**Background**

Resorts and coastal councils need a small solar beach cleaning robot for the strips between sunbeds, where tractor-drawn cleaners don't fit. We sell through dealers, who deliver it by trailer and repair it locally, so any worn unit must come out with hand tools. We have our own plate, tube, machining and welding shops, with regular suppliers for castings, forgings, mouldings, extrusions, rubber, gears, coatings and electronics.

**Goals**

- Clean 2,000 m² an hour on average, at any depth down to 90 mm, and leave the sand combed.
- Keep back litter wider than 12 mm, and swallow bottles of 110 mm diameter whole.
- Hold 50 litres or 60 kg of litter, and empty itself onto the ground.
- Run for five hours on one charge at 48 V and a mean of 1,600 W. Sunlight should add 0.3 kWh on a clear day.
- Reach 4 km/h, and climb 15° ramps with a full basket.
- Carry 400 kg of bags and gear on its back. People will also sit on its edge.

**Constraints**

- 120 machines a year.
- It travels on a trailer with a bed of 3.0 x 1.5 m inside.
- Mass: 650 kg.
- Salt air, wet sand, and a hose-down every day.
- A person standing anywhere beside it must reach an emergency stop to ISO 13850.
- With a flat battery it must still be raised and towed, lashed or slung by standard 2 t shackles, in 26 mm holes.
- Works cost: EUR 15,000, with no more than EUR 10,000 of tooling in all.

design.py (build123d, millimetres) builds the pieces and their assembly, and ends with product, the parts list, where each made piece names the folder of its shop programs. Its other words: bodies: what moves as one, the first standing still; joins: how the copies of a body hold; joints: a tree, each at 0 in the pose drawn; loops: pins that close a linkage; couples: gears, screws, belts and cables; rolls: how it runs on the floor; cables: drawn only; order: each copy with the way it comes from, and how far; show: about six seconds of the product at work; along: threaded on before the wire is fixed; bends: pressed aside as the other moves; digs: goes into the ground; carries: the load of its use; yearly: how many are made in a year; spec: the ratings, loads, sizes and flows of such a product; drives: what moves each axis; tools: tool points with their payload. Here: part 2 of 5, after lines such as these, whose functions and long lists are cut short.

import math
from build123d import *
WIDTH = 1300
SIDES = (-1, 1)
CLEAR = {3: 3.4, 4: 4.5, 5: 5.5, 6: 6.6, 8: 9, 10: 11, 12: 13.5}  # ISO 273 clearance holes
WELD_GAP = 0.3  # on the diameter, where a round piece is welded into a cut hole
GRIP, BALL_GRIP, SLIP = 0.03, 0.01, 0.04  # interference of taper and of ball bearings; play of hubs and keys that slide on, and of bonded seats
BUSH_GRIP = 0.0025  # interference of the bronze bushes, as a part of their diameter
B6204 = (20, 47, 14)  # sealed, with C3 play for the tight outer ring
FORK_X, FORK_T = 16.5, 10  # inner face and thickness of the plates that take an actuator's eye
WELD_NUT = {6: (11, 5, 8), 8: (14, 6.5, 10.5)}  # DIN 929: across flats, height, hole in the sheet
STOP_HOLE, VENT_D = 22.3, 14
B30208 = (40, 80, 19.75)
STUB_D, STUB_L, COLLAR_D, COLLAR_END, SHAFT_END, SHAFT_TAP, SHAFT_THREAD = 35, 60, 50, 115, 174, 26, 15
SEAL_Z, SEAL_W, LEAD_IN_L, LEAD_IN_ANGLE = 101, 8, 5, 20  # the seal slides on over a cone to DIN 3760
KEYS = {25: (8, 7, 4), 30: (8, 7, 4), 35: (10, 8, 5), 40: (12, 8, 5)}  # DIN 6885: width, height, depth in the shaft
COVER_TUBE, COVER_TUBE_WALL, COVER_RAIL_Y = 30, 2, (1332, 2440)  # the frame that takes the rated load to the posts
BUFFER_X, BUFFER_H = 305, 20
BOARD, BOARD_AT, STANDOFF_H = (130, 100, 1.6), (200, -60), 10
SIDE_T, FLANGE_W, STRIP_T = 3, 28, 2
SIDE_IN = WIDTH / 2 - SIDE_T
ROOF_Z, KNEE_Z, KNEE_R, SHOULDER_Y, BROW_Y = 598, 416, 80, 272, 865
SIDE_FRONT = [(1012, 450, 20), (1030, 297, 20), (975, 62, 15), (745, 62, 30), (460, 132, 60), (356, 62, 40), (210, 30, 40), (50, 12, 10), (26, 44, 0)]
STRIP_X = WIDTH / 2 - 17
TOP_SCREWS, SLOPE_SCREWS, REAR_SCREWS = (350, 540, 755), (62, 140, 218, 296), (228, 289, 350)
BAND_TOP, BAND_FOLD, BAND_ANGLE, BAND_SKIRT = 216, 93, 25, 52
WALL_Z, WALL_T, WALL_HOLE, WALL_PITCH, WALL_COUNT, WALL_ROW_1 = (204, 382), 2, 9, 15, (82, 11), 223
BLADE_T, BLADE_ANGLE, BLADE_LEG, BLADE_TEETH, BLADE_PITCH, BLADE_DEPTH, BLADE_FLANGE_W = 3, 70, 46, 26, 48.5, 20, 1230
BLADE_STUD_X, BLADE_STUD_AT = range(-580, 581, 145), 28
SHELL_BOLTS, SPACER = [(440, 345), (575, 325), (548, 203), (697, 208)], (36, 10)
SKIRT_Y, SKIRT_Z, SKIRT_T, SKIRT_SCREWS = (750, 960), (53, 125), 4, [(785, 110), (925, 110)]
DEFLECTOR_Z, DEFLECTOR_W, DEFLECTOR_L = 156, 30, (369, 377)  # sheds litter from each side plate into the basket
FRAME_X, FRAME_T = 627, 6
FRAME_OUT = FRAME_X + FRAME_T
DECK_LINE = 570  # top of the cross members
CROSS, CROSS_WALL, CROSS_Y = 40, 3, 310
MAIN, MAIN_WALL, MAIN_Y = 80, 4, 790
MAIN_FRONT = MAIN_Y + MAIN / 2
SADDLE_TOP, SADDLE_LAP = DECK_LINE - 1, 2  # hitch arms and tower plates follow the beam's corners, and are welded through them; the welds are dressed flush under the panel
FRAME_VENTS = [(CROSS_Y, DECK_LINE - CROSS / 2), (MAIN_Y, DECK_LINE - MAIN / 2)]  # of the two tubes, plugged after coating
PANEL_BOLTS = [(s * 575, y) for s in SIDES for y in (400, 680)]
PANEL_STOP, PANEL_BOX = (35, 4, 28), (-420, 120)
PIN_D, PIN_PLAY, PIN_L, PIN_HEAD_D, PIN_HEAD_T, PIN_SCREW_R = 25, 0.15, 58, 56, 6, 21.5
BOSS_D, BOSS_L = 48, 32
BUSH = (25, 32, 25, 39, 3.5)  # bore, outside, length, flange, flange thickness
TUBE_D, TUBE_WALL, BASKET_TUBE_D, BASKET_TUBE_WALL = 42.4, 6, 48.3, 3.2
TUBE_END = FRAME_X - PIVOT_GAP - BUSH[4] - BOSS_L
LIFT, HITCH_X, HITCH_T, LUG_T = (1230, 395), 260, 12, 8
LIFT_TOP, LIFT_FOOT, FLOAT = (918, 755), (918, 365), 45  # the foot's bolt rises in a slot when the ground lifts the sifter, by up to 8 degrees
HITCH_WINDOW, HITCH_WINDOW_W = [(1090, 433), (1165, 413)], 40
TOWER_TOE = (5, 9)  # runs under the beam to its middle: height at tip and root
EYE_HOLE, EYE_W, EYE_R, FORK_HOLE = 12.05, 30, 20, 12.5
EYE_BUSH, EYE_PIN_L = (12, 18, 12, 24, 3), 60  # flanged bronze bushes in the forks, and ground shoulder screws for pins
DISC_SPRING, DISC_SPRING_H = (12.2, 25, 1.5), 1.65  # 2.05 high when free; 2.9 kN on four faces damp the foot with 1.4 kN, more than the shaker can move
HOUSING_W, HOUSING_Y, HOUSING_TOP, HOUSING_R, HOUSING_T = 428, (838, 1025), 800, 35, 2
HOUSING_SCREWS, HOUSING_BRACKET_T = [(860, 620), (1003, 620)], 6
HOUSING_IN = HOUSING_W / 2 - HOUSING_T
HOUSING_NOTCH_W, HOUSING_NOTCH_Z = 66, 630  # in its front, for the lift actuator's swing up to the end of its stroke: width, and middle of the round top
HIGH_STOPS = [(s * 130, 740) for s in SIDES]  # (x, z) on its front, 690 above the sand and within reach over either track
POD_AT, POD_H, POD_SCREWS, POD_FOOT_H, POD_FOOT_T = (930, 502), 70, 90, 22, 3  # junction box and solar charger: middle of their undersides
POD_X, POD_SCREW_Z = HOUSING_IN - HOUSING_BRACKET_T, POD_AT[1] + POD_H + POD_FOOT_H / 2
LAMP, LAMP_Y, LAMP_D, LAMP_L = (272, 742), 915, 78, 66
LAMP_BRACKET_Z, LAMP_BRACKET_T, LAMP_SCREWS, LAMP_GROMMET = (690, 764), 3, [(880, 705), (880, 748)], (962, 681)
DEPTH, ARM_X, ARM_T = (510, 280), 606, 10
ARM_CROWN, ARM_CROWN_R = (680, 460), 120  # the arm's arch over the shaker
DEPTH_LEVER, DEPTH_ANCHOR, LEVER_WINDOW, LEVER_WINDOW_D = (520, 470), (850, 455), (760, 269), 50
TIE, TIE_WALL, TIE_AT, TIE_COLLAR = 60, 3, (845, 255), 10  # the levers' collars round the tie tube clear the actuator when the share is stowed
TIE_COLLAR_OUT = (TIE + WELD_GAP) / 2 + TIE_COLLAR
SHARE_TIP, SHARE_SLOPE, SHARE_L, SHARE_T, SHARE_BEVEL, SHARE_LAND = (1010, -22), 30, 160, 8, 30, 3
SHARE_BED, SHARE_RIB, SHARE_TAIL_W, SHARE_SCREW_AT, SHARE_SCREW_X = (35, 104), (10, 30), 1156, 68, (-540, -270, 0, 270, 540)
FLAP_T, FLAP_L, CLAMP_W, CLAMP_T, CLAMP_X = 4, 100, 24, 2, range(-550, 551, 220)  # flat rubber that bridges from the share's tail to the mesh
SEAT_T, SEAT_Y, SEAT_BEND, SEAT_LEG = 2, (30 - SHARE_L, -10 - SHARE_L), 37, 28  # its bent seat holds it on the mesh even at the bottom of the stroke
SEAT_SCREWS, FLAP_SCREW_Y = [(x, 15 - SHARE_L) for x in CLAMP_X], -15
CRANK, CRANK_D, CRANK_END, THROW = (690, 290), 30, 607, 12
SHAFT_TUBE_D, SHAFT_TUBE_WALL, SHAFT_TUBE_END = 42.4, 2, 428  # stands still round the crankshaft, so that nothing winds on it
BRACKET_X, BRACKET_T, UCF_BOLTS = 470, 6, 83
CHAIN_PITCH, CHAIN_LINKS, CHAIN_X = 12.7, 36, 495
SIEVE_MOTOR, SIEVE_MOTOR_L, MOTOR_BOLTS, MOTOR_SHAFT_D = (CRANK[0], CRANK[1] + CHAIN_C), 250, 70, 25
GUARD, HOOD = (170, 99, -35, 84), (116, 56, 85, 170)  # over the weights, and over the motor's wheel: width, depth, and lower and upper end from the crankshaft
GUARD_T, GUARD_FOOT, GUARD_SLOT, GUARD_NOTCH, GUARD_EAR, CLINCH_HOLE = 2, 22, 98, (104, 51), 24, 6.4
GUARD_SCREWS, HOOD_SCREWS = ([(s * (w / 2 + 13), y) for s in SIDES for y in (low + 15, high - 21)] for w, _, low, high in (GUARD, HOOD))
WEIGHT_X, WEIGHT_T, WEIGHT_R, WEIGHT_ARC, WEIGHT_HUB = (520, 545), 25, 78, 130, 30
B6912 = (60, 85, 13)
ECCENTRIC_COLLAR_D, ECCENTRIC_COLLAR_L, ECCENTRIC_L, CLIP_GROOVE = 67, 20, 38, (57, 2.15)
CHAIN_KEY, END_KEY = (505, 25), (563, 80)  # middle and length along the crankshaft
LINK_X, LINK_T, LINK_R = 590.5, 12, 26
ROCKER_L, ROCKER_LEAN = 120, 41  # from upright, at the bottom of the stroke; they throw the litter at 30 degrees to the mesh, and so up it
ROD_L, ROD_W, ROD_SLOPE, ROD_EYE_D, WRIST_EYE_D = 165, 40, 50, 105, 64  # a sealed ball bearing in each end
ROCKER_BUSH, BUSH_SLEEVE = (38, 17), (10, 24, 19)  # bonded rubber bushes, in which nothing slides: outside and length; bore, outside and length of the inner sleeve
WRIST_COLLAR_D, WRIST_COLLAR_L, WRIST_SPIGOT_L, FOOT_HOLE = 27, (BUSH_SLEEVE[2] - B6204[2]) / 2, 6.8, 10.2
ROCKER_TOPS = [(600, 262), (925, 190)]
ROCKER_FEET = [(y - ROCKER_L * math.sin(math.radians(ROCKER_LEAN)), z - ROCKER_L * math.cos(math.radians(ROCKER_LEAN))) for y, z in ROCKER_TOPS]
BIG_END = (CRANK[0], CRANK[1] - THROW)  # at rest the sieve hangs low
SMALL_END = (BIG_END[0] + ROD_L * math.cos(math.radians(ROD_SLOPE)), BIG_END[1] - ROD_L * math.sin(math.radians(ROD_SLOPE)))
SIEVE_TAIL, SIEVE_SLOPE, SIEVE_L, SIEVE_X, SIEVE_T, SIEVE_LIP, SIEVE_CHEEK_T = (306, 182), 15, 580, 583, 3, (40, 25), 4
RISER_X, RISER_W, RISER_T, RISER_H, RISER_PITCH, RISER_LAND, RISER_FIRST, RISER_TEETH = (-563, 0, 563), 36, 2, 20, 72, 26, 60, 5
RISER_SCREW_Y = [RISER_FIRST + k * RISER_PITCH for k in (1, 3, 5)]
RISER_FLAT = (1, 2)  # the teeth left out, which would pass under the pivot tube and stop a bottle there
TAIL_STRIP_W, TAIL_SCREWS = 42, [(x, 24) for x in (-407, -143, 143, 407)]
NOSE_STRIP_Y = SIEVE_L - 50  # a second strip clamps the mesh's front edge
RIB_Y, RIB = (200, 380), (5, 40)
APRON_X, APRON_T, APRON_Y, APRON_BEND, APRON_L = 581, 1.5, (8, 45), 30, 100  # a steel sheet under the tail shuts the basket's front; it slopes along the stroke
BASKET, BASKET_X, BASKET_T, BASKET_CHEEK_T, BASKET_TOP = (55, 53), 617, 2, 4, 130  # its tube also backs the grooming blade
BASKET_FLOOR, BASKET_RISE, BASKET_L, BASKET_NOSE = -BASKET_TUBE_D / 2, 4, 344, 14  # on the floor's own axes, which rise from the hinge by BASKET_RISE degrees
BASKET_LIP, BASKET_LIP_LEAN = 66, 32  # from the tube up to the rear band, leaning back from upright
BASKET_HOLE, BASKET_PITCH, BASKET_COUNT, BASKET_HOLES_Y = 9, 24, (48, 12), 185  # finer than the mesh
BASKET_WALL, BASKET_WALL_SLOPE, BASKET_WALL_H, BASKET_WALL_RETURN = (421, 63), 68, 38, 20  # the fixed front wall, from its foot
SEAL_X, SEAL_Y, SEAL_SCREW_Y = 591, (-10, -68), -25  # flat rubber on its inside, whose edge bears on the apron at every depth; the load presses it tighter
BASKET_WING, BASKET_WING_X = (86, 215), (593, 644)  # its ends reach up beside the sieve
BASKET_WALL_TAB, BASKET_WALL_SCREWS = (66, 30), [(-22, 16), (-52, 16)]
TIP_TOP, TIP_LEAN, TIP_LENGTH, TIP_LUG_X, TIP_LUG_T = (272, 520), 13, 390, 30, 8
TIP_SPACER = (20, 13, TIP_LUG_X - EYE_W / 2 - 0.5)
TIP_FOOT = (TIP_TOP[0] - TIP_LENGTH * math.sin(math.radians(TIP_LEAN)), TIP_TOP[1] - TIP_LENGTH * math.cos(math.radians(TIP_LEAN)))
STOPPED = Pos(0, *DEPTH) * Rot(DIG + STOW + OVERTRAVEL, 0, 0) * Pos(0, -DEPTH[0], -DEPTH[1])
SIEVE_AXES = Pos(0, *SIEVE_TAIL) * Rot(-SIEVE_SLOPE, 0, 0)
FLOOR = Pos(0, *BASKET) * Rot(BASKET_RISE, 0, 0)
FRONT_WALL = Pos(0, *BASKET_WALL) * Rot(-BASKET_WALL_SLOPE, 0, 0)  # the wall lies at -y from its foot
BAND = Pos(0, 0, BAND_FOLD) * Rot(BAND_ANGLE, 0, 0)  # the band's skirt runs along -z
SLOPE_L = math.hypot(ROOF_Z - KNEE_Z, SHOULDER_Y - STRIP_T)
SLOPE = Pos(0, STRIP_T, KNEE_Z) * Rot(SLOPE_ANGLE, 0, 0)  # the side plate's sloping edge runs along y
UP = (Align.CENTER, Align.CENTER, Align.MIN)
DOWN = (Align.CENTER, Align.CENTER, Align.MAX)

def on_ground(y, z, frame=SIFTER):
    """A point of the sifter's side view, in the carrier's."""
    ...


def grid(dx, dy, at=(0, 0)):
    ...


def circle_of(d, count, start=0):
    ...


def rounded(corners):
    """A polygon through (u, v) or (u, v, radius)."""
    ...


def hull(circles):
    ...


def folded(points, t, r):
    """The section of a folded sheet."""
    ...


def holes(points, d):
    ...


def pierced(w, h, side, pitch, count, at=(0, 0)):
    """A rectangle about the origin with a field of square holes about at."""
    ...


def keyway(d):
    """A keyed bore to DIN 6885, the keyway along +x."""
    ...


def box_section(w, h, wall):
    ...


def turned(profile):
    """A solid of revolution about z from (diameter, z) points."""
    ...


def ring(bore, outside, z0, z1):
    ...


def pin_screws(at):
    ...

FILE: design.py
# ======== Sifter frame

def make_frame_plate():
    """Its leg runs back beside the basket, to the floor's hinge."""
    rear, top, front, (y, z), leg = CROSS_Y - 30, DECK_LINE + 8, MAIN_FRONT + 8, BASKET, BASKET_TOP - 2
    with BuildPart() as plate:
        with BuildSketch(Plane.YZ):
            add(rounded([(y, z - PIN_HEAD_D / 2), (356, 58, 40), (420, 58, 20), (515, 175, 40), (730, 175, 20), (front, 470, 40), (front, top, 8), (rear, top, 8),
                         (rear, 520, 15), (410, 470, 60), (410, 280, 100), (392, leg, 15), (y, leg, 10), (y - 20, z + 18)]))
            add(holes([BASKET], PIN_HEAD_D))
            add(rounded([(470, 385, 20), (735, 385, 20), (735, 505, 20), (470, 505, 20)]), mode=Mode.SUBTRACT)
            add(holes([DEPTH, BASKET], PIN_D) + holes(pin_screws(DEPTH) + pin_screws(BASKET) + wall_screws(), 6) + holes(SHELL_BOLTS, CLEAR[10]), mode=Mode.SUBTRACT)
            add(holes(FRAME_VENTS, VENT_D), mode=Mode.SUBTRACT)
        extrude(amount=FRAME_T)
    return plate.part


def wall_screws():
    return [on_ground(*p, FRONT_WALL) for p in BASKET_WALL_SCREWS]


def square_tube(side, wall, half):
    with BuildPart() as tube:
        with BuildSketch(Plane.YZ):
            add(box_section(side, side, wall))
        extrude(amount=half, both=True)
    return tube.part


def make_cross_member():
    return square_tube(CROSS, CROSS_WALL, FRAME_X)


def make_main_beam():
    return square_tube(MAIN, MAIN_WALL, FRAME_X)


def make_panel_rail():
    start, end = CROSS_Y + CROSS / 2, MAIN_Y - MAIN / 2
    with BuildPart() as rail:
        with BuildSketch(Plane.XZ):
            add(folded([(20, -36), (20, 0), (-20, 0)], 3, 3))
        extrude(amount=(end - start) / 2, both=True)
        with BuildSketch():
            add(holes([(0, y - (start + end) / 2) for x, y in PANEL_BOLTS[:2]], CLEAR[6]))
        extrude(amount=-3, mode=Mode.SUBTRACT)
    return rail.part


def make_panel_stop():
    with BuildPart() as stop:
        with BuildSketch(Plane.XZ):
            RectangleRounded(PANEL_STOP[0], PANEL_STOP[2], 3)
        extrude(amount=PANEL_STOP[1])
    return stop.part


def make_shell_spacer():
    with BuildPart() as spacer:
        Cylinder(SPACER[0] / 2, SIDE_IN - FRAME_OUT, align=UP)
        Hole(SPACER[1] / 2)
    return spacer.part


def beam_saddle():
    with BuildSketch() as saddle:
        with Locations((MAIN_Y, DECK_LINE - MAIN / 2)):
            RectangleRounded(MAIN + WELD_GAP, MAIN + WELD_GAP, 2 * MAIN_WALL)
    return saddle.sketch


def make_hitch_arm():
    under, heel = DECK_LINE - MAIN, MAIN_FRONT - MAIN + 1
    with BuildPart() as arm:
        with BuildSketch(Plane.YZ):
            add(hull([(*LIFT, 42), (MAIN_FRONT + 5, SADDLE_TOP, 0), (MAIN_FRONT - SADDLE_LAP, SADDLE_TOP, 0), (heel, under + SADDLE_LAP, 0), (heel, under - 10, 0), (MAIN_FRONT + 20, under - 60, 0)]))
            add(beam_saddle(), mode=Mode.SUBTRACT)
            add(hull([(*end, HITCH_WINDOW_W / 2) for end in HITCH_WINDOW]), mode=Mode.SUBTRACT)
            add(holes([LIFT], BOSS_D + WELD_GAP), mode=Mode.SUBTRACT)
        extrude(amount=HITCH_T / 2, both=True)
    return arm.part


def make_tower_plate():
    """Its foot is the depth frame's overtravel stop."""
    (y, z), (tip, root), under, back, front = LIFT_TOP, TOWER_TOE, DECK_LINE - MAIN, HOUSING_Y[0] + 8, LIFT_TOP[0] - 32
    foot = [(*on_ground(TIE_AT[0] + along, TIE_AT[1] + TIE_COLLAR_OUT, STOPPED), 4) for along in (0, TIE / 2)]
    with BuildPart() as plate:
        with BuildSketch(Plane.YZ):
            add(rounded([*foot, (front, DEPTH_ANCHOR[1], 15), (front, z - EYE_R, 4), (y + EYE_R, z - EYE_R, 15), (y + EYE_R, z + 32, 20), (back, z + 32, 25),
                         (back, SADDLE_TOP, 10), (MAIN_FRONT - SADDLE_LAP, SADDLE_TOP), (MAIN_Y, under), (MAIN_Y, under - tip), (MAIN_FRONT, under - root, 8)]))
            add(beam_saddle(), mode=Mode.SUBTRACT)
            add(holes([LIFT_TOP, DEPTH_ANCHOR], EYE_BUSH[1]), mode=Mode.SUBTRACT)
        extrude(amount=FORK_T)
    return plate.part


def make_tip_lug():
    under, rear = DECK_LINE - CROSS, CROSS_Y - CROSS / 2
    with BuildPart() as lug:
        with BuildSketch(Plane.YZ):
            add(hull([(*TIP_TOP, 17), (CROSS_Y + 14, under - 10, 0), (CROSS_Y + 14, under, 0), (rear, under, 0), (rear, under + 18, 0)]))
            add(holes([TIP_TOP], FORK_HOLE), mode=Mode.SUBTRACT)
        extrude(amount=TIP_LUG_T)
    return lug.part


def make_tip_spacer():
    with BuildPart() as spacer:
        Cylinder(TIP_SPACER[0] / 2, TIP_SPACER[2], align=UP)
        Hole(TIP_SPACER[1] / 2)
    return spacer.part


def pod_screws():
    return [(POD_AT[0] + s * POD_SCREWS / 2, POD_SCREW_Z) for s in SIDES]


def make_housing_bracket():
    under, top, back, front = POD_AT[1], HOUSING_SCREWS[0][1] + 15, HOUSING_Y[0] + 8, HOUSING_Y[1] - 8
    with BuildPart() as bracket:
        with BuildSketch(Plane.YZ):
            add(rounded([(MAIN_FRONT, under), (front, under, 10), (front, top, 10), (back, top, 10), (back, DECK_LINE + 6, 10), (MAIN_FRONT, DECK_LINE - 10)]))
            add(holes(HOUSING_SCREWS, 6) + holes(pod_screws(), 5), mode=Mode.SUBTRACT)
        extrude(amount=HOUSING_BRACKET_T)
    return bracket.part


def make_pivot_boss():
    with BuildPart() as boss:
        Cylinder(BOSS_D / 2, BOSS_L, align=UP)
        Hole(BUSH[1] / 2)  # seat of a 25 x 32 sintered bush
        chamfer(boss.edges().group_by(Axis.Z)[-1], 0.5)
    return boss.part


def make_pivot_pin():
    with BuildPart() as pin:
        Cylinder((PIN_D - PIN_PLAY) / 2, PIN_L, align=DOWN)
        chamfer(pin.edges().group_by(Axis.Z)[0], 1)
        Cylinder(PIN_HEAD_D / 2, PIN_HEAD_T, align=UP)
        with Locations(*[(0, s * PIN_SCREW_R) for s in SIDES]):
            Hole(CLEAR[6] / 2)
    return pin.part


# ======== Actuator housing and lamps

def make_housing_wrap():
    (rear, front), top, bottom, t = HOUSING_Y, HOUSING_TOP, 545, HOUSING_T
    with BuildPart() as sheet:
        with BuildSketch(Plane.YZ):
            add(rounded([(rear, 585), (rear, top, HOUSING_R), (front, top, 4 + t), (front, bottom), (front - t, bottom), (front - t, top - t, 4), (rear + t, top - t, HOUSING_R - t), (rear + t, 585)]))
        extrude(amount=HOUSING_IN, both=True)
        with BuildSketch(Plane.XZ.offset(-front)):
            add(holes(HIGH_STOPS, STOP_HOLE))
            add(hull([(0, bottom, HOUSING_NOTCH_W / 2), (0, HOUSING_NOTCH_Z, HOUSING_NOTCH_W / 2)]))
        extrude(amount=t, mode=Mode.SUBTRACT)
    return sheet.part


def make_housing_side():
    (rear, front), top = HOUSING_Y, HOUSING_TOP
    with BuildPart() as side:
        with BuildSketch(Plane.YZ):
            add(rounded([(rear, 510, 6), (front, 510, 6), (front, top, 4 + HOUSING_T), (rear, top, HOUSING_R)]))
            add(holes(HOUSING_SCREWS, CLEAR[6]) + holes(LAMP_SCREWS, CLEAR[5]) + holes([LAMP_GROMMET], 12), mode=Mode.SUBTRACT)
        extrude(amount=HOUSING_T)
    return side.part


def lamp_bracket(s):
    x, t = HOUSING_W / 2, LAMP_BRACKET_T
    with BuildPart() as bracket:
        with BuildSketch(Plane.XY.offset(LAMP_BRACKET_Z[0])):
            add(folded([(s * (LAMP[0] + 22), LAMP_Y), (s * x, LAMP_Y), (s * x, LAMP_Y - 58)][::s], t, t))
        extrude(amount=LAMP_BRACKET_Z[1] - LAMP_BRACKET_Z[0])
        with BuildSketch(Plane.YZ.offset(s * x)):
            add(holes(LAMP_SCREWS, CLEAR[5]))
        extrude(amount=s * t, mode=Mode.SUBTRACT)
        with BuildSketch(Plane.XZ.offset(-LAMP_Y)):
            add(holes([(s * LAMP[0], LAMP[1])], CLEAR[8]))
        extrude(amount=t, mode=Mode.SUBTRACT)
    return bracket.part


def make_lamp_bracket_left():
    return lamp_bracket(-1)


def make_lamp_bracket_right():
    return lamp_bracket(1)


# ======== Sifter shell

def strip_screws(x):
    """The edge strips' screws, z outward, on the flanges' outer faces: top, slope, rear."""
    return ([Pos(x, y, ROOF_Z) for y in TOP_SCREWS] + [SLOPE * Pos(x, y, 0) for y in SLOPE_SCREWS] + [Pos(x, STRIP_T, z) * Rot(90, 0, 0) for z in REAR_SCREWS])


def side_plate(s):
    t, bend = SIDE_T, 2 * SIDE_T
    flanges = [(Pos(0, 0, ROOF_Z), SHOULDER_Y + 20, BROW_Y - 20), (SLOPE, 48, SLOPE_L - 14), (Pos(0, STRIP_T, 0) * Rot(90, 0, 0), BAND_FOLD + 20, KNEE_Z - 50)]
    with BuildPart() as plate:
        with BuildSketch(Plane.YZ.offset(s * SIDE_IN)):
            add(rounded([(STRIP_T, BAND_FOLD + 1, 6), (STRIP_T, KNEE_Z, KNEE_R), (SHOULDER_Y, ROOF_Z, 3), (BROW_Y, ROOF_Z, 10), *SIDE_FRONT]))
            add(holes(SHELL_BOLTS, CLEAR[10]) + holes(SKIRT_SCREWS, CLEAR[6]), mode=Mode.SUBTRACT)
        extrude(amount=t, dir=(s, 0, 0))
        for edge, start, end in flanges:
            with Locations(edge * Pos(s * WIDTH / 2, (start + end) / 2, 0)):
                Box(4 * t, end - start + 2 * t, 2 * (bend + 2), mode=Mode.SUBTRACT)  # bend reliefs
            with BuildSketch(Plane(edge * Plane.XZ.offset(-end).location)):
                add(folded([(s * WIDTH / 2, -bend - 2), (s * WIDTH / 2, 0), (s * (WIDTH / 2 - FLANGE_W), 0)][::s], t, t))
            extrude(amount=end - start)
        with Locations(*strip_screws(s * STRIP_X)):
            Hole(CLEAR[5] / 2, t + 1)
    return plate.part


def make_side_plate_left():
    return side_plate(-1)


def make_side_plate_right():
    return side_plate(1)


def make_top_strip():
    with BuildPart() as strip:
        with BuildSketch():
            with Locations((0, (SHOULDER_Y + BROW_Y) / 2 - 2)):
                RectangleRounded(FLANGE_W + 6, BROW_Y - SHOULDER_Y - 6, 3)
            add(holes([(0, y) for y in TOP_SCREWS], CLEAR[5]), mode=Mode.SUBTRACT)
        extrude(amount=STRIP_T)
    return strip.part


def rear_strip(s):
    with BuildPart() as strip:
        with BuildSketch(Plane.YZ.offset(s * (WIDTH - FLANGE_W) / 2)):
            add(folded([(STRIP_T, BAND_TOP), (STRIP_T, KNEE_Z), (SHOULDER_Y, ROOF_Z)], STRIP_T, KNEE_R))
        extrude(amount=FLANGE_W / 2, both=True)
        with Locations(*strip_screws(s * STRIP_X)[len(TOP_SCREWS):]):
            Hole(CLEAR[5] / 2, 2 * STRIP_T)
    return strip.part


def make_rear_strip_left():
    return rear_strip(-1)


def make_rear_strip_right():
    return rear_strip(1)


def make_rear_band():
    foot = (BAND * Pos(0, 0, -BAND_SKIRT)).position
    with BuildPart() as band:
        with BuildSketch(Plane.YZ):
            add(folded([(0, BAND_TOP), (0, BAND_FOLD), (foot.Y, foot.Z)], STRIP_T, 3))
        extrude(amount=WIDTH / 2, both=True)
    return band.part


def make_rear_wall():
    height = WALL_Z[1] - WALL_Z[0]
    field = WALL_ROW_1 + (WALL_COUNT[1] - 1) * WALL_PITCH / 2 - sum(WALL_Z) / 2
    with BuildPart() as wall:
        extrude(pierced(WIDTH - 2 * FLANGE_W, height, WALL_HOLE, WALL_PITCH, WALL_COUNT, (0, field)), amount=WALL_T, dir=(0, 0, 1))
    return wall.part


def make_grooming_blade():
    """On the axes of the band's skirt."""
    knee, turn = -BAND_SKIRT - 8, math.radians(BLADE_ANGLE)
    leg = Pos(0, STRIP_T, knee) * Rot(90 - BLADE_ANGLE, 0, 0)  # the toothed leg runs along -y, its top face at z = 0
    gullets = [(k - BLADE_TEETH / 2) * BLADE_PITCH for k in range(BLADE_TEETH + 1)]
    with BuildPart() as blade:
        with BuildSketch(Plane.YZ):
            add(folded([(STRIP_T, -10), (STRIP_T, knee), (STRIP_T - BLADE_LEG * math.sin(turn), knee - BLADE_LEG * math.cos(turn))], BLADE_T, 4))
        extrude(amount=BLADE_FLANGE_W / 2, both=True)
        with BuildSketch(Plane(leg)):
            with Locations((0, -12)):
                Rectangle(BLADE_TEETH * BLADE_PITCH, BLADE_LEG - 12, align=(Align.CENTER, Align.MAX))
        extrude(amount=-BLADE_T)
        with BuildSketch(Plane(leg)):
            with Locations(*[(x, -BLADE_LEG) for x in gullets]):
                add(rounded([(-BLADE_PITCH / 2 + 2, 0), (BLADE_PITCH / 2 - 2, 0), (0, BLADE_DEPTH + 1, 3)]))
        extrude(amount=-BLADE_T, mode=Mode.SUBTRACT)
        with Locations(*[Pos(x, STRIP_T, -BLADE_STUD_AT) * Rot(90, 0, 0) for x in BLADE_STUD_X]):
            Hole(4, BLADE_T + 1)
    return blade.part


def make_deflector():
    """x runs down its slope from the side plate; its front end follows the basket's wall."""
    with BuildPart() as deflector:
        with BuildSketch():
            Polygon((0, 0), (DEFLECTOR_W, 0), (DEFLECTOR_W, DEFLECTOR_L[1]), (0, DEFLECTOR_L[0]), align=None)
        extrude(amount=STRIP_T / 2, both=True)
    return deflector.part


def make_skirt():
    with BuildPart() as skirt:
        with BuildSketch(Plane.YZ):
            with Locations((sum(SKIRT_Y) / 2, sum(SKIRT_Z) / 2)):
                RectangleRounded(SKIRT_Y[1] - SKIRT_Y[0], SKIRT_Z[1] - SKIRT_Z[0], 8)
            add(holes(SKIRT_SCREWS, CLEAR[6]), mode=Mode.SUBTRACT)
        extrude(amount=SKIRT_T)
    return skirt.part


def make_skirt_clamp():
    with BuildPart() as clamp:
        with BuildSketch(Plane.YZ):
            with Locations((sum(SKIRT_Y) / 2, SKIRT_SCREWS[0][1])):
                RectangleRounded(SKIRT_Y[1] - SKIRT_Y[0], 24, 4)
            add(holes(SKIRT_SCREWS, CLEAR[6]), mode=Mode.SUBTRACT)
        extrude(amount=4)
    return clamp.part


# ======== Depth frame

def round_tube(d, wall, half):
    with BuildPart() as tube:
        with BuildSketch(Plane.YZ):
            Circle(d / 2)
            Circle(d / 2 - wall, mode=Mode.SUBTRACT)
        extrude(amount=half, both=True)
    return tube.part


def make_pivot_tube():
    return round_tube(TUBE_D, TUBE_WALL, TUBE_END)


def make_shaft_tube():
    return round_tube(SHAFT_TUBE_D, SHAFT_TUBE_WALL, SHAFT_TUBE_END)


def make_tie_tube():
    return square_tube(TIE, TIE_WALL, ARM_X)


def make_depth_arm():
    (y, z), (u, v), under = DEPTH, CRANK, TIE_AT[1] - 52
    with BuildPart() as arm:
        with BuildSketch(Plane.YZ):
            add(rounded([(y - 38, z - 40, 36), (u, z - 40), (u + 70, under), (884, under, 20), (896, 120, 40), (895, -6, 10), (985, -16, 8), (1002, 10, 15), (968, 205, 60), (880, 345, 60), (*ARM_CROWN, ARM_CROWN_R),
                         (y - 38, z + 36, 36)]))
            add(hull([(*BIG_END, ROD_EYE_D / 2 + 5), (*SMALL_END, WRIST_EYE_D / 2 + 5), (u, v + THROW, WEIGHT_R - 3)]), mode=Mode.SUBTRACT)  # the weights, the eccentric and its rod go in through here
            add(holes([DEPTH], BOSS_D + WELD_GAP) + holes(ROCKER_TOPS, 10) + holes([TIE_AT], VENT_D), mode=Mode.SUBTRACT)
        extrude(amount=ARM_T)
    return arm.part


def make_depth_lever():
    """Its foot holds the shaft tube and closes round the tie tube, which takes the actuator's push on all four walls."""
    (y, z), (u, v), (tie, w), half = DEPTH, CRANK, TIE_AT, TIE_COLLAR_OUT
    collar = [(tie + i * half, w + j * half, 2 * TIE_WALL + TIE_COLLAR) for i, j in ((-1, -1), (1, -1), (1, 1), (-1, 1))]
    with BuildPart() as lever:
        with BuildSketch(Plane.YZ):
            add(hull([(y, z, 26), (y + 25, z + 80, 36), (*DEPTH_LEVER, EYE_R)]))
            add(rounded([(y, z - 20), (u, v - 40, 60), *collar, (u, v + 40, 60), (y + 85, z + 55, 40), (y + 55, z + 100), (y + 20, z + 100)]))
            with Locations(TIE_AT):
                RectangleRounded(TIE + WELD_GAP, TIE + WELD_GAP, 2 * TIE_WALL, mode=Mode.SUBTRACT)
            add(holes([DEPTH], TUBE_D + WELD_GAP) + holes([CRANK], SHAFT_TUBE_D + WELD_GAP) + holes([DEPTH_LEVER], EYE_BUSH[1]) + holes([LEVER_WINDOW], LEVER_WINDOW_D), mode=Mode.SUBTRACT)
        extrude(amount=FORK_T)
    return lever.part


def shaker_bracket(motor):
    """It backs the guards; the right one carries the motor too."""
    (y, z), (v, w), half, top, narrow = CRANK, TIE_AT, GUARD[0] / 2 + GUARD_FOOT + 2, CRANK[1] + GUARD[3], HOOD[0] / 2 + GUARD_FOOT + 2
    under, head = z - GUARD[0] / 2 - GUARD_T, [(y + narrow, top, 10), (y + narrow, z + HOOD[3], 15), (y - narrow, z + HOOD[3], 15), (y - narrow, top, 10)] * motor
    with BuildPart() as bracket:
        with BuildSketch(Plane.YZ):
            add(rounded([(y - half, z + GUARD[2] - 5, 15), (y - 50, under, 15), (y + 50, under, 15), (v + 45, w - 46, 15), (v + 45, w + 42, 15), (y + half, top, 15), *head, (y - half, top, 10)]))
            with Locations(TIE_AT):
                RectangleRounded(TIE + WELD_GAP, TIE + WELD_GAP, 6, mode=Mode.SUBTRACT)
            add(holes([CRANK], 46) + holes(grid(UCF_BOLTS, UCF_BOLTS, CRANK), CLEAR[10]), mode=Mode.SUBTRACT)  # face of a UCF206 unit
            add(holes([(y + a, z + b) for a, b in GUARD_SCREWS + HOOD_SCREWS * motor], CLEAR[5]), mode=Mode.SUBTRACT)
            if motor:
                with Locations(SIEVE_MOTOR):
                    SlotCenterToCenter(8, 61, rotation=90, mode=Mode.SUBTRACT)
                with Locations(*grid(MOTOR_BOLTS, MOTOR_BOLTS, SIEVE_MOTOR)):
                    SlotCenterToCenter(8, CLEAR[8], rotation=90, mode=Mode.SUBTRACT)  # the motor slides to tension the chain
        extrude(amount=BRACKET_T)
    return bracket.part


def make_shaker_bracket_left():
    return shaker_bracket(motor=False)


def make_shaker_bracket_right():
    return shaker_bracket(motor=True)


def make_share_bed():
    with BuildPart() as bed:
        with BuildSketch():
            with Locations((0, -sum(SHARE_BED) / 2)):
                Rectangle(2 * ARM_X, SHARE_BED[1] - SHARE_BED[0])
            add(holes([(x, -SHARE_SCREW_AT) for x in SHARE_SCREW_X], CLEAR[10]), mode=Mode.SUBTRACT)
        extrude(amount=-SHARE_T)
    return bed.part


def make_share_rib():
    with BuildPart() as rib:
        Box(2 * ARM_X, *SHARE_RIB, align=DOWN)
    return rib.part


def make_share():
    x, tail, rise = ARM_X - 8, SHARE_TAIL_W / 2, math.tan(math.radians(SHARE_BEVEL))
    with BuildPart() as share:
        with BuildSketch():
            add(rounded([(-x, 0), (-x, -SHARE_BED[1], 4), (-tail, -SHARE_BED[1], 5), (-tail, -SHARE_L, 5), (tail, -SHARE_L, 5), (tail, -SHARE_BED[1], 5), (x, -SHARE_BED[1], 4), (x, 0)]))
            add(holes(SEAT_SCREWS, CLEAR[6]), mode=Mode.SUBTRACT)
        extrude(amount=SHARE_T)
        with BuildSketch(Plane.YZ):
            Polygon((0, SHARE_LAND), (0, SHARE_T), (-(SHARE_T - SHARE_LAND) / rise, SHARE_T), align=None)  # cutting edge
        extrude(amount=ARM_X, both=True, mode=Mode.SUBTRACT)
        with Locations(*[(u, -SHARE_SCREW_AT, SHARE_T) for u in SHARE_SCREW_X]):
            CounterSinkHole(CLEAR[10] / 2, 11.2, counter_sink_angle=90)
    return share.part


def bent_strip(half, t, start, bend, angle, length):
    """It lies under z = 0 from start to bend, and from there slopes down by angle."""
    way, turn = math.copysign(1, bend - start), math.radians(angle)
    line = [(start, 0), (bend, 0), (bend + way * length * math.cos(turn), -length * math.sin(turn))]
    with BuildPart() as strip:
        with BuildSketch(Plane.YZ):
            add(folded(line[::-int(way)], t, t))
        extrude(amount=half, both=True)
    return strip.part


def flat_strip(half, t, start, end, screws):
    """It lies on z = 0 from y = start to end, with a row of holes at y = screws."""
    with BuildPart() as strip:
        with BuildSketch():
            with Locations((0, (start + end) / 2)):
                RectangleRounded(2 * half, abs(end - start), 2)
            add(holes([(x, screws) for x in CLAMP_X], CLEAR[5]), mode=Mode.SUBTRACT)
        extrude(amount=t)
    return strip.part


SEAT_TOP = Pos(0, SEAT_Y[1], 0) * Rot(SEAT_BEND, 0, 0)  # the seat's leg runs along -y

def make_flap_seat():
    with BuildPart() as seat:
        add(bent_strip(SHARE_TAIL_W / 2, SEAT_T, *SEAT_Y, SEAT_BEND, SEAT_LEG))
        with Locations(*SEAT_SCREWS):
            Hole(CLEAR[6] / 2, SEAT_T + 1)
        with Locations(*[SEAT_TOP * Pos(x, FLAP_SCREW_Y) for x in CLAMP_X]):
            Hole(CLEAR[5] / 2, SEAT_T + 1)
    return seat.part


def make_share_flap():
    """Its edge is drawn into the mesh, which bends it up by another 12 mm on each stroke."""
    return flat_strip(SHARE_TAIL_W / 2, FLAP_T, -2, -FLAP_L, FLAP_SCREW_Y)


def make_flap_strip():
    return flat_strip(SHARE_TAIL_W / 2, CLAMP_T, -CLAMP_W / 2, CLAMP_W / 2, 0)


# ======== Shaker

def crank_keys():
    return [CHAIN_KEY] + [(s * END_KEY[0], END_KEY[1]) for s in SIDES]


def make_crankshaft():
    with BuildPart() as shaft:
        with BuildSketch(Plane.YZ):
            Circle(CRANK_D / 2)
        extrude(amount=CRANK_END, both=True)
        with BuildSketch(Plane.XY.offset(CRANK_D / 2 - KEYS[CRANK_D][2])):
            for x, length in crank_keys():
                with Locations((x, 0)):
                    SlotOverall(length, KEYS[CRANK_D][0])
        extrude(amount=CRANK_D, mode=Mode.SUBTRACT)
    return shaft.part


def make_counterweight():
    reach = 2 * WEIGHT_R * math.tan(math.radians(WEIGHT_ARC / 2))
    with BuildPart() as weight:
        with BuildSketch():
            Circle(WEIGHT_R)
            Polygon((0, 0), (-2 * WEIGHT_R, reach), (-2 * WEIGHT_R, -reach), align=None, mode=Mode.INTERSECT)
            Circle(WEIGHT_HUB)
            add(keyway(CRANK_D), mode=Mode.SUBTRACT)
        extrude(amount=WEIGHT_T)
        with Locations(Pos(WEIGHT_HUB, 0, WEIGHT_T / 2) * Rot(0, 90, 0)):
            Hole(3, WEIGHT_HUB / 2)
    return weight.part


def make_eccentric():
    """About the axis of its bearing; the shaft runs at -x."""
    groove = ECCENTRIC_COLLAR_L + B6912[2]
    with BuildPart() as eccentric:
        Cylinder((B6912[0] + BALL_GRIP) / 2, ECCENTRIC_L, align=UP)  # seat of a 6912 bearing
        chamfer(eccentric.edges().group_by(Axis.Z)[-1], 0.5)
        Cylinder(ECCENTRIC_COLLAR_D / 2, ECCENTRIC_COLLAR_L, align=UP)
        add(ring(CLIP_GROOVE[0], ECCENTRIC_COLLAR_D, groove, groove + CLIP_GROOVE[1]), mode=Mode.SUBTRACT)  # DIN 471 groove
        with BuildSketch():
            with Locations((-THROW, 0)):
                add(keyway(CRANK_D))
        extrude(amount=ECCENTRIC_L, mode=Mode.SUBTRACT)
        with Locations(Pos(ECCENTRIC_COLLAR_D / 2, 0, ECCENTRIC_COLLAR_L / 2) * Rot(0, 90, 0)):
            Hole(3, ECCENTRIC_COLLAR_D / 2)
    return eccentric.part


def make_connecting_rod():
    with BuildPart() as rod:
        with BuildSketch():
            Rectangle(ROD_L, ROD_W, align=(Align.MIN, Align.CENTER))
            add(holes([(0, 0)], ROD_EYE_D) + holes([(ROD_L, 0)], WRIST_EYE_D))
        extrude(amount=LINK_T)
        fillet(rod.edges().filter_by(Axis.Z).filter_by(lambda e: abs(e.center().Y) > 1), 15)
        Hole((B6912[1] + SLIP) / 2)  # both bearings are bonded in
        with Locations((ROD_L, 0)):
            Hole((B6204[1] + SLIP) / 2)
    return rod.part


def make_wrist_bush():
    """Two of them clamp the inner ring of a 6204 bearing to the sieve's cheek."""
    with BuildPart() as bush:
        Cylinder((B6204[0] - SLIP / 2) / 2, WRIST_SPIGOT_L, align=UP)
        chamfer(bush.edges().group_by(Axis.Z)[-1], 0.5)
        Cylinder(WRIST_COLLAR_D / 2, WRIST_COLLAR_L, align=DOWN)
        Hole(FOOT_HOLE / 2)
    return bush.part


def make_rocker():
    with BuildPart() as rocker:
        with BuildSketch():
            SlotCenterPoint((ROCKER_L / 2, 0), (ROCKER_L, 0), 2 * LINK_R)
            add(holes([(0, 0), (ROCKER_L, 0)], ROCKER_BUSH[0]), mode=Mode.SUBTRACT)
        extrude(amount=LINK_T)
    return rocker.part


def floor_screws():
    """On the weight guard's two walls, z outward."""
    w, h, low, _ = GUARD
    return [Pos(s * w / 2, low + GUARD_EAR / 2, h / 2) * Rot(0, 90 * s, 0) for s in SIDES]


def guard_shell(size, screws):
    """Stands on z = 0; y runs up the chain from the crankshaft. Its lower end is open."""
    (w, h, low, high), t = size, GUARD_T
    x = w / 2
    with BuildPart() as shell:
        with BuildSketch(Plane.XZ.offset(-high + 2 * t + 2)):
            add(folded([(-x - GUARD_FOOT, 0), (-x + t, 0), (-x + t, h - t), (x - t, h - t), (x - t, 0), (x + GUARD_FOOT, 0)], t, t))
        extrude(amount=high - low - 2 * t - 2)
        with BuildSketch(Plane.YZ):
            add(folded([(high, 3), (high, h), (high - 2 * t - 2, h)], t, t))
        extrude(amount=x - 2 * t - 1, both=True)
        with BuildSketch():
            add(holes(screws, CLINCH_HOLE))
        extrude(amount=t, mode=Mode.SUBTRACT)
    return shell.part


def make_chain_guard():
    """It comes off outward and then to the rear, in the finished machine, and bares the chain and the motor's bolts."""
    return guard_shell(HOOD, HOOD_SCREWS)


def weight_guard(chain):
    """It slides down over the weights and the eccentric."""
    _, h, low, high = GUARD
    with BuildPart() as guard:
        add(guard_shell(GUARD, GUARD_SCREWS))
        with BuildSketch():
            SlotCenterPoint((0, low), (0, 0), GUARD_SLOT)
        extrude(amount=h, mode=Mode.SUBTRACT)
        with Locations(*floor_screws()):
            Hole(CLINCH_HOLE / 2, GUARD_T + 1)
        if chain:
            with BuildSketch(Plane.XZ.offset(-high)):
                RectangleRounded(GUARD_NOTCH[0], 2 * GUARD_NOTCH[1], 6)
            extrude(amount=GUARD_T, mode=Mode.SUBTRACT)
    return guard.part


def make_weight_guard_left():
    return weight_guard(chain=False)


def make_weight_guard_right():
    return weight_guard(chain=True)


def make_guard_floor():
    """On the guard's axes: a trough under the weights, with slits that let the sand out."""
    (w, h, low, _), t = GUARD, GUARD_T
    x, under, bend = w / 2, t - w / 2, 2 * t + 2
    keel = x + under - low + t  # half the flat between its two slopes
    with BuildPart() as floor:
        with BuildSketch(Plane.XY.offset(3 * t)):
            add(folded([(x, low + GUARD_EAR), (x, low - t), (keel, under), (-keel, under), (-x, low - t), (-x, low + GUARD_EAR)], t, t))
        extrude(amount=h - bend - 3 * t)
        with BuildSketch(Plane.YZ):
            add(folded([(under, h - bend), (under, h - t), (under + 2 * t, h - t)], t, t))
        extrude(amount=keel - 2 * t, both=True)
        with BuildSketch(Plane.XY.offset(h - t)):
            half = [(keel - 2 * t, under + 2 * t), (x - 2 * t - 1, low - 1)]
            Polygon(*half, *[(-u, v) for u, v in half[::-1]], align=None)
            Circle(GUARD_SLOT / 2, mode=Mode.SUBTRACT)
        extrude(amount=t)
        with Locations(*floor_screws()):
            Hole(CLEAR[5] / 2, t + 1)
    return floor.part


# ======== Sieve

def make_sieve_frame():
    windows = [(30, RISER_X[2] - 25, y0, y1) for y0, y1 in zip((45, *[y + 10 for y in RIB_Y]), (*[y - 10 for y in RIB_Y], NOSE_STRIP_Y))]
    with BuildPart() as frame:
        with BuildSketch(Plane.YZ):
            add(folded([(SIEVE_L, -SIEVE_LIP[1]), (SIEVE_L, 0), (0, 0), (0, -SIEVE_LIP[0])], SIEVE_T, SIEVE_T))
        extrude(amount=SIEVE_X, both=True)
        with BuildSketch():
            for x0, x1, y0, y1 in windows:
                with Locations(*[(s * (x0 + x1) / 2, (y0 + y1) / 2) for s in SIDES]):
                    RectangleRounded(x1 - x0, y1 - y0, 12)
            add(holes(sieve_screws(), CLEAR[6]))
        extrude(amount=-SIEVE_T, mode=Mode.SUBTRACT)
    return frame.part


def sieve_screws():
    return [(x, y) for x in RISER_X for y in RISER_SCREW_Y] + [(x, y + NOSE_STRIP_Y) for x, y in TAIL_SCREWS] + TAIL_SCREWS


def make_sieve_rib():
    with BuildPart() as rib:
        Box(2 * SIEVE_X, *RIB, align=DOWN)
    return rib.part


def make_sieve_cheek():
    """Its rear end is notched for the basket's seal, a little in front of the apron's face."""
    apron = SIEVE_AXES * Pos(0, APRON_Y[1], -SIEVE_T) * Rot(-APRON_BEND, 0, 0)
    notch = [(*on_ground(APRON_Y[1], -SIEVE_T, SIEVE_AXES), 0), (*on_ground(24, 5, apron), 20), (*on_ground(APRON_L + 5, 5, apron), 6)]
    with BuildPart() as cheek:
        with BuildSketch(Plane.YZ):
            add(rounded([(287, 147, 6), (311, 145, 6), *notch, (480, 105, 20), (863, 2, 8), (905, 42, 20), (905, 112, 20), (828, 183, 30), (713, 147, 60), (643, 152, 40), (558, 195, 40),
                         (458, 207, 30), (408, 299, 25), (305, 315, 40)]))
            add(holes([*ROCKER_FEET, SMALL_END], FOOT_HOLE), mode=Mode.SUBTRACT)
        extrude(amount=SIEVE_CHEEK_T)
    return cheek.part


def make_riser():
    """A zigzag strip that clamps the mesh and walks the litter up to the basket."""
    lands = [RISER_FIRST + k * RISER_PITCH for k in range(RISER_TEETH + 1)]
    line = [p for k, y in enumerate(lands) for p in ((y - RISER_LAND / 2, 0), (y + RISER_LAND / 2, 0), (y + RISER_PITCH / 2, 0 if k in RISER_FLAT else RISER_H))][:-1]
    with BuildPart() as riser:
        with BuildSketch(Plane.YZ):
            add(folded(line, RISER_T, RISER_T))
        extrude(amount=RISER_W / 2, both=True)
        with Locations(*[(0, y) for y in RISER_SCREW_Y]):
            Hole(CLEAR[6] / 2, 2 * RISER_T)
    return riser.part


def make_tail_strip():
    with BuildPart() as strip:
        with BuildSketch():
            with Locations((0, TAIL_STRIP_W / 2 + 2)):
                RectangleRounded(2 * SIEVE_X - 4, TAIL_STRIP_W, 3)
            add(holes(TAIL_SCREWS, CLEAR[6]), mode=Mode.SUBTRACT)
        extrude(amount=RISER_T)
    return strip.part


def make_apron():
    with BuildPart() as apron:
        add(bent_strip(APRON_X, APRON_T, *APRON_Y, APRON_BEND, APRON_L))
        with Locations(*TAIL_SCREWS):
            Hole(CLEAR[6] / 2, APRON_T + 1)
    return apron.part


# ======== Basket

def make_basket_tube():
    return round_tube(BASKET_TUBE_D, BASKET_TUBE_WALL, TUBE_END)


def make_basket_wall():
    """On its own axes. A return stiffens its foot."""
    (inner, outer), (low, top), (long, high), h, t = BASKET_WING_X, BASKET_WING, BASKET_WALL_TAB, BASKET_WALL_H, BASKET_T
    edge, bend = FRAME_X - 2 * t - 2, 2 * t + 2
    half = [(edge, -bend), (edge, -low, 3), (outer, -low, 3), (outer, -top, 8), (inner, -top, 8), (inner, -h, 1)]
    with BuildPart() as wall:
        with BuildSketch():
            add(rounded([(-x, *rest) for x, *rest in half] + half[::-1]))
            add(holes([(x, SEAL_SCREW_Y) for x in CLAMP_X], CLINCH_HOLE), mode=Mode.SUBTRACT)
        extrude(amount=t, dir=(0, 0, -1))
        with BuildSketch(Plane.YZ):
            add(folded([(-bend, -t), (0, -t), (0, BASKET_WALL_RETURN)], t, t))
        extrude(amount=edge - 2, both=True)
        for s in SIDES:
            with BuildSketch(Plane.XZ.offset(bend + 2)):
                add(folded([(s * edge, -t), (s * FRAME_X, -t), (s * FRAME_X, high)][::s], t, t))
            extrude(amount=long - bend - 2)
        with BuildSketch(Plane.YZ):
            add(holes(BASKET_WALL_SCREWS, CLEAR[6]))
        extrude(amount=FRAME_X, both=True, mode=Mode.SUBTRACT)
    return wall.part


def make_apron_seal():
    """Its edge is drawn into the apron, which bends it back by 1 to 5 mm."""
    return flat_strip(SEAL_X, FLAP_T, *SEAL_Y, SEAL_SCREW_Y)


def make_basket_floor():
    """On its own axes. Its nose shuts under the fixed wall."""
    z = BASKET_FLOOR
    with BuildPart() as floor:
        with BuildSketch(Plane.YZ):
            add(folded([(BASKET_L + BASKET_NOSE, z + BASKET_NOSE), (BASKET_L, z), (-4, z)], BASKET_T, 3))
        extrude(amount=BASKET_X, both=True)
        with BuildSketch(Plane.XY.offset(z)):
            with Locations((0, BASKET_HOLES_Y)):
                with GridLocations(BASKET_PITCH, BASKET_PITCH, *BASKET_COUNT):
                    Rectangle(BASKET_HOLE, BASKET_HOLE)
        extrude(amount=-BASKET_T, mode=Mode.SUBTRACT)
    return floor.part


def make_basket_lip():
    with BuildPart() as lip:
        Box(2 * BASKET_X, BASKET_T, BASKET_LIP, align=UP)
    return lip.part


def make_basket_cheek():
    nose, corner = on_ground(BASKET_L + 8, BASKET_FLOOR + 2, FLOOR), on_ground(-70, -12, FRONT_WALL)
    with BuildPart() as cheek:
        with BuildSketch(Plane.YZ):
            add(hull([(*BASKET, PIN_HEAD_D / 2), (*nose, 8), (corner[0], BASKET_TOP - 6, 6), (14, BASKET_TOP - 6, 6)]))
            add(holes([BASKET], BOSS_D + WELD_GAP), mode=Mode.SUBTRACT)
        extrude(amount=BASKET_CHEEK_T)
    return cheek.part


def make_basket_lever():
    """On the floor's axes."""
    eye = on_ground(*TIP_FOOT, FLOOR.inverse())
    with BuildPart() as lever:
        with BuildSketch(Plane.YZ):
            add(hull([(*eye, EYE_R), (0, 36, 0), (-2, 0, 0), (15, BASKET_FLOOR, 0), (BASKET_L - 8, BASKET_FLOOR, 0), (BASKET_L - 8, BASKET_FLOOR + 12, 0)]))
            add(hull([(75, 12, 12), (205, 6, 6), (eye[0], eye[1] - 46, 10)]), mode=Mode.SUBTRACT)
            add(holes([(0, 0)], BASKET_TUBE_D + WELD_GAP) + holes([eye], EYE_BUSH[1]), mode=Mode.SUBTRACT)
        extrude(amount=FORK_T)
    return lever.part


# ======== Standard parts

HEXAGON = {5: (8, 3.5, 4.7), 6: (10, 4, 5.2), 8: (13, 5.3, 6.8), 10: (16, 6.4, 8.4), 12: (18, 7.5, 10.8)}  # across flats, head, nut


def hexagon(across):
    with BuildSketch() as shape:
        RegularPolygon(across / 2, 6, major_radius=False)
    return shape.sketch


def make_bolt(d, length):
    with BuildPart() as bolt:
        extrude(hexagon(HEXAGON[d][0]), amount=HEXAGON[d][1])
        Cylinder(d / 2, length, align=DOWN)
        chamfer(bolt.edges().group_by(Axis.Z)[0], 0.6)
    return bolt.part


def make_button_screw(d, length):
    head, high, key = {3: (5.6, 2.4, 2), 5: (9.5, 2.75, 3), 6: (10.5, 3.3, 4), 8: (14, 4.4, 5), 10: (17.5, 5.5, 6)}[d]
    with BuildPart() as screw:
        add(turned([(0, -length), (d - 1.2, -length), (d, 0.6 - length), (d, 0), (head, 0), (head, 0.15 * high), (0.85 * head, 0.6 * high), (0.5 * head, high), (0, high)]))
        with BuildSketch(Plane.XY.offset(high)):
            add(hexagon(key))
        extrude(amount=-0.6 * high, mode=Mode.SUBTRACT)
    return screw.part


def make_countersunk_screw(d, length):
    with BuildPart() as screw:
        add(turned([(0, -length), (d - 2, -length), (d, 1 - length), (d, -0.62 * d), (2.24 * d, 0), (0, 0)]))
        extrude(hexagon(0.6 * d), amount=-0.35 * d, mode=Mode.SUBTRACT)
    return screw.part


def make_set_screw(d, length):
    with BuildPart() as screw:
        Cylinder(d / 2, length, align=DOWN)
        chamfer(screw.edges().group_by(Axis.Z)[0], 1)
        extrude(hexagon(d / 2), amount=-d / 2, mode=Mode.SUBTRACT)
    return screw.part


def make_shoulder_screw():
    """ISO 7379; its head stands on z = 0."""
    d, end = EYE_BUSH[0] - SLIP, -EYE_PIN_L
    with BuildPart() as screw:
        add(turned([(0, end - 16), (8.2, end - 16), (10, end - 15.1), (10, end - 2), (7.9, end - 2), (7.9, end), (d - 0.8, end), (d, end + 0.4), (d, 0), (18, 0), (18, 7.3), (16.6, 8), (0, 8)]))
        with BuildSketch(Plane.XY.offset(8)):
            add(hexagon(6))
        extrude(amount=-4.9, mode=Mode.SUBTRACT)
    return screw.part


def make_disc_spring():
    bore, outside, t = DISC_SPRING
    return turned([(bore, 0), (outside, DISC_SPRING_H - t), (outside, DISC_SPRING_H), (bore, t)])


GREASE_NIPPLE_D = 6  # thread, major diameter
GREASE_NIPPLE_DEEP = 5.5  # length of the thread
GREASE_NIPPLE_AF = 7  # hexagon, across flats
GREASE_NIPPLE_BODY = 3  # height of the hexagon
GREASE_NIPPLE_ANGLE = 0  # the head's lean from the thread's axis
GREASE_NIPPLE_Z = 3  # height at which the head's axis leaves the thread's
GREASE_NIPPLE_OUT = 0  # along the head's axis to its foot
GREASE_NIPPLE_HEAD = 6.5  # diameter of the head's bead, which the coupler grips


def make_grease_nipple_nipple():
    lean = math.radians(GREASE_NIPPLE_ANGLE)
    along = (math.sin(lean), 0, math.cos(lean))
    with BuildPart() as nipple:
        Cylinder(GREASE_NIPPLE_D / 2, GREASE_NIPPLE_DEEP, align=(Align.CENTER, Align.CENTER, Align.MAX))
        chamfer(nipple.edges().group_by(Axis.Z)[0], 0.6)
        with BuildSketch():
            RegularPolygon(GREASE_NIPPLE_AF / 2, 6, major_radius=False, rotation=30)  # a flat faces +x
        extrude(amount=GREASE_NIPPLE_BODY)
        with BuildSketch(Plane(origin=(0, 0, GREASE_NIPPLE_Z), x_dir=(along[2], 0, -along[0]), z_dir=(0, -1, 0))):  # half the head
            f = GREASE_NIPPLE_OUT
            Polygon((0, 0), (3, 0), (3, f), (2.45, f + 1.4), (2.45, f + 2.8), (GREASE_NIPPLE_HEAD / 2, f + 3.8), (GREASE_NIPPLE_HEAD / 2, f + 4.9), (1.6, f + 7.5), (0, f + 7.5), align=None)
        revolve(axis=Axis((0, 0, GREASE_NIPPLE_Z), along))
        with Locations(Plane(origin=(0, 0, GREASE_NIPPLE_Z), x_dir=(along[2], 0, -along[0]), z_dir=along).offset(GREASE_NIPPLE_OUT + 7.5)):
            Cylinder(1, 1, mode=Mode.SUBTRACT)
            with Locations((0, 0, -0.9)):
                Sphere(0.9)  # the ball that closes it
        with Locations((0, 0, -GREASE_NIPPLE_DEEP)):
            Cylinder(1.25, GREASE_NIPPLE_DEEP + GREASE_NIPPLE_Z, align=(Align.CENTER, Align.CENTER, Align.MIN), mode=Mode.SUBTRACT)
    return nipple.part


def make_rubber_bush():
    """The outer shell with its rubber, whose lips run out along the inner sleeve."""
    (outside, length), (_, sleeve, long) = ROCKER_BUSH, BUSH_SLEEVE
    tight, start = outside * (1 + BUSH_GRIP), (long - length) / 2
    half = [(sleeve + 0.1, 0.3), (sleeve + 3, 0.3), (outside - 3, start), (outside - 1, start), (tight, start + 0.5)]
    return turned(half + [(d, long - z) for d, z in reversed(half)])


def make_vent_plug():
    return turned([(0, -6), (VENT_D - 1, -6), (VENT_D, -5), (VENT_D, 0), (VENT_D + 4, 0), (VENT_D + 3, 1.5), (0, 1.5)])


def make_tube_plug():
    inside = COVER_TUBE - 2 * COVER_TUBE_WALL
    with BuildPart() as plug:
        with BuildSketch():
            RectangleRounded(COVER_TUBE, COVER_TUBE, 2 * COVER_TUBE_WALL)
        extrude(amount=4)
        with BuildSketch():
            RectangleRounded(inside, inside, COVER_TUBE_WALL)
            Rectangle(inside - 4, inside - 4, mode=Mode.SUBTRACT)
        extrude(amount=-12)
    return plug.part


def make_nut(d, lock=True):
    across, _, high = HEXAGON[d]
    with BuildPart() as nut:
        extrude(hexagon(across), amount=high)
        if lock:
            with Locations((0, 0, high)):
                Cone(0.47 * across, 0.4 * across, 0.3 * d, align=UP)
        Hole(d / 2)
    return nut.part


def make_weld_nut(d):
    across, high, hole = WELD_NUT[d]
    with BuildPart() as nut:
        extrude(hexagon(across), amount=high - 1)
        Cylinder(hole / 2 - 0.1, 1, align=DOWN)
        Hole(d / 2)
    return nut.part


def make_weld_stud():
    return turned([(0, 0), (7.5, 0), (7.5, 1), (6, 1), (6, 15.4), (4.8, 16), (0, 16)])


def make_thin_nut(d):
    with BuildPart() as nut:
        extrude(hexagon(HEXAGON[d][0]), amount=d / 2)
        Hole(d / 2)
    return nut.part


def make_panel_nut(d):
    with BuildPart() as nut:
        extrude(hexagon(d + 6), amount=5)
        Hole(d / 2)
    return nut.part


def make_standoff():
    with BuildPart() as standoff:
        extrude(hexagon(5.5), amount=STANDOFF_H)
        Cylinder(1.5, 6, align=DOWN)
        with Locations((0, 0, STANDOFF_H)):
            Hole(1.5, 7)
    return standoff.part


def make_key(d, length):
    """Lies along z on a shaft of diameter d, at +x."""
    w, h, deep = KEYS[d]
    with BuildPart() as key:
        with BuildSketch(Plane.YZ.offset(d / 2 - deep)):
            SlotOverall(length, w, rotation=90)
        extrude(amount=h)
    return key.part


def make_bush(bore, outside, length, flange, thick):
    """Its flange stands on z = 0."""
    tight = outside * (1 + BUSH_GRIP)
    return turned([(bore, thick - length), (outside - 1, thick - length), (tight, thick - length + 0.5), (tight, 0), (flange, 0), (flange, thick), (bore, thick)])


def make_inner_ring(bore, outside, width):
    return ring(bore, bore + 0.32 * (outside - bore), 0, width)


def make_outer_ring(bore, outside, width):
    return ring(bore + 0.32 * (outside - bore) + 0.1, outside, 0, width)


TAPER_BORE, TAPER_OD, TAPER_T = B30208
TAPER_B = 18  # width of the inner ring
TAPER_CW = 16  # width of the outer ring
TAPER_RI = 1.5  # inner ring: corner radius at the back, smallest
TAPER_RO = 1.5  # outer ring: corner radius at the back, smallest
TAPER_ROLLER = 9.4  # roller diameter, middle
TAPER_N = 17  # rollers
TAPER_ANGLE = 13.856  # outer raceway from the axis
TAPER_LEAN = 11.992  # roller axis from the shaft's axis
TAPER_APEX = -131.026  # height where the cones meet
TAPER_S = 144.387  # from there to the roller's middle


def make_taper_outer_ring():
    slope = math.tan(math.radians(TAPER_ANGLE))
    with BuildPart() as ring:
        Cylinder(TAPER_OD / 2, TAPER_CW, align=(Align.CENTER, Align.CENTER, Align.MIN))
        fillet(ring.edges().filter_by(GeomType.CIRCLE).sort_by(Axis.Z)[0], TAPER_RO)
        Cone(0.04 - TAPER_APEX * slope, 0.04 + (TAPER_CW - TAPER_APEX) * slope, TAPER_CW, align=(Align.CENTER, Align.CENTER, Align.MIN), mode=Mode.SUBTRACT)
    return ring.part


def make_taper_inner_ring():
    half = math.radians(TAPER_ANGLE - TAPER_LEAN)  # the roller's own taper
    slope = math.tan(math.radians(TAPER_LEAN) - half)
    long = 0.68 * TAPER_B
    low, high = TAPER_T - 0.87 * TAPER_B, TAPER_T - 0.19 * TAPER_B  # the raceway lies between two ribs
    r_low, r_high = (low - TAPER_APEX) * slope + 0.05, (high - TAPER_APEX) * slope + 0.05
    cage = (TAPER_BORE + TAPER_OD) / 4 + 0.2 * TAPER_ROLLER
    flare = 0.41 * TAPER_B * math.tan(math.radians(TAPER_LEAN))
    with BuildPart() as ring:
        with Locations((0, 0, (low + high) / 2)):
            Cone(cage - flare, cage + flare, 0.82 * TAPER_B)
            Cone(cage - flare - 0.12 * TAPER_ROLLER, cage + flare - 0.12 * TAPER_ROLLER, 0.82 * TAPER_B, mode=Mode.SUBTRACT)
        with Locations(*[Rot(0, 0, 360 * k / TAPER_N) * Pos(0, 0, TAPER_APEX) * Rot(0, TAPER_LEAN, 0) * Pos(0, 0, TAPER_S) for k in range(TAPER_N)]):
            Cone((TAPER_S - long / 2) * math.tan(half), (TAPER_S + long / 2) * math.tan(half), long)
        with BuildSketch(Plane.XZ):
            Polygon((TAPER_BORE / 2, TAPER_T - TAPER_B), (r_low + 0.12 * TAPER_ROLLER, TAPER_T - TAPER_B), (r_low + 0.12 * TAPER_ROLLER, low), (r_low, low), (r_high, high),
                    (r_high + 0.35 * TAPER_ROLLER, high), (r_high + 0.35 * TAPER_ROLLER, TAPER_T), (TAPER_BORE / 2, TAPER_T), align=None)
        revolve(axis=Axis.Z)
        fillet(ring.edges().filter_by(GeomType.CIRCLE).group_by(Axis.Z)[-1].sort_by(SortBy.RADIUS)[0], TAPER_RI)
    return ring.part


def make_shaft_nut():
    with BuildPart() as nut:
        add(turned([(40, 0), (50, 0), (58, 2.5), (58, 9), (40, 9)]))
        with PolarLocations(29, 4):
            Box(5, 6, 20, mode=Mode.SUBTRACT)
    return nut.part


def make_shaft_seal():
    return turned([(COLLAR_D + 0.1, 0), (58, 0), (58, 5), (74, 5), (74, 0), (B30208[1], 0), (B30208[1], SEAL_W), (COLLAR_D + 0.1, SEAL_W)])


def make_circlip():
    with BuildPart() as clip:
        add(ring(CLIP_GROOVE[0], 68, 0, 2))
        with Locations((30, 0, 0)):
            Box(20, 6, 10, mode=Mode.SUBTRACT)
    return clip.part


def make_buffer():
    with BuildPart() as buffer:
        Cylinder(12.5, BUFFER_H, align=UP)
        Cylinder(3, 18, align=DOWN)
        with Locations((0, 0, BUFFER_H)):
            Hole(3, 8)
    return buffer.part


GRUBS = [Rot(0, 0, a) * Pos(CRANK_D / 2, 0, 35.2) * Rot(0, 90, 0) for a in (-60, 60)]  # where the ring's two grub screws meet the shaft


def make_flange_unit():
    with BuildPart() as unit:
        with BuildSketch():
            RectangleRounded(108, 108, 12)
            add(holes(grid(UCF_BOLTS, UCF_BOLTS), 12), mode=Mode.SUBTRACT)
        extrude(amount=14)
        with Locations((0, 0, 14)):
            Cone(39, 37, 17, align=UP)
        Hole(19.9)
        with Locations(Pos(37, 0, 23) * Rot(0, 90, 0)):
            Cylinder(3, 10, align=UP)  # grease nipple
    return unit.part


def make_flange_unit_ring():
    with BuildPart() as inner:
        add(ring(CRANK_D, 39.7, 2.1, 40.2))
        with Locations(*[g * Pos(0, 0, 6) for g in GRUBS]):
            Hole(3, 8)
    return inner.part


def pitch_radius(teeth):
    return CHAIN_PITCH / 2 / math.sin(math.pi / teeth)


def make_chain_wheel(teeth, hub, bore):
    """Its teeth are centred on z = 0, with a gap at +y."""
    with BuildPart() as wheel:
        with BuildSketch():
            Circle(pitch_radius(teeth) + 2.5)
            add(holes(circle_of(2 * pitch_radius(teeth), teeth, 90), 9), mode=Mode.SUBTRACT)
        extrude(amount=3.6, both=True)
        Cylinder(hub / 2, 24.4, align=UP)
        extrude(keyway(bore), amount=30, both=True, mode=Mode.SUBTRACT)
        with Locations(Pos(hub / 2, 0, 14) * Rot(0, 90, 0)):
            Hole(3, hub / 3)
    return wheel.part
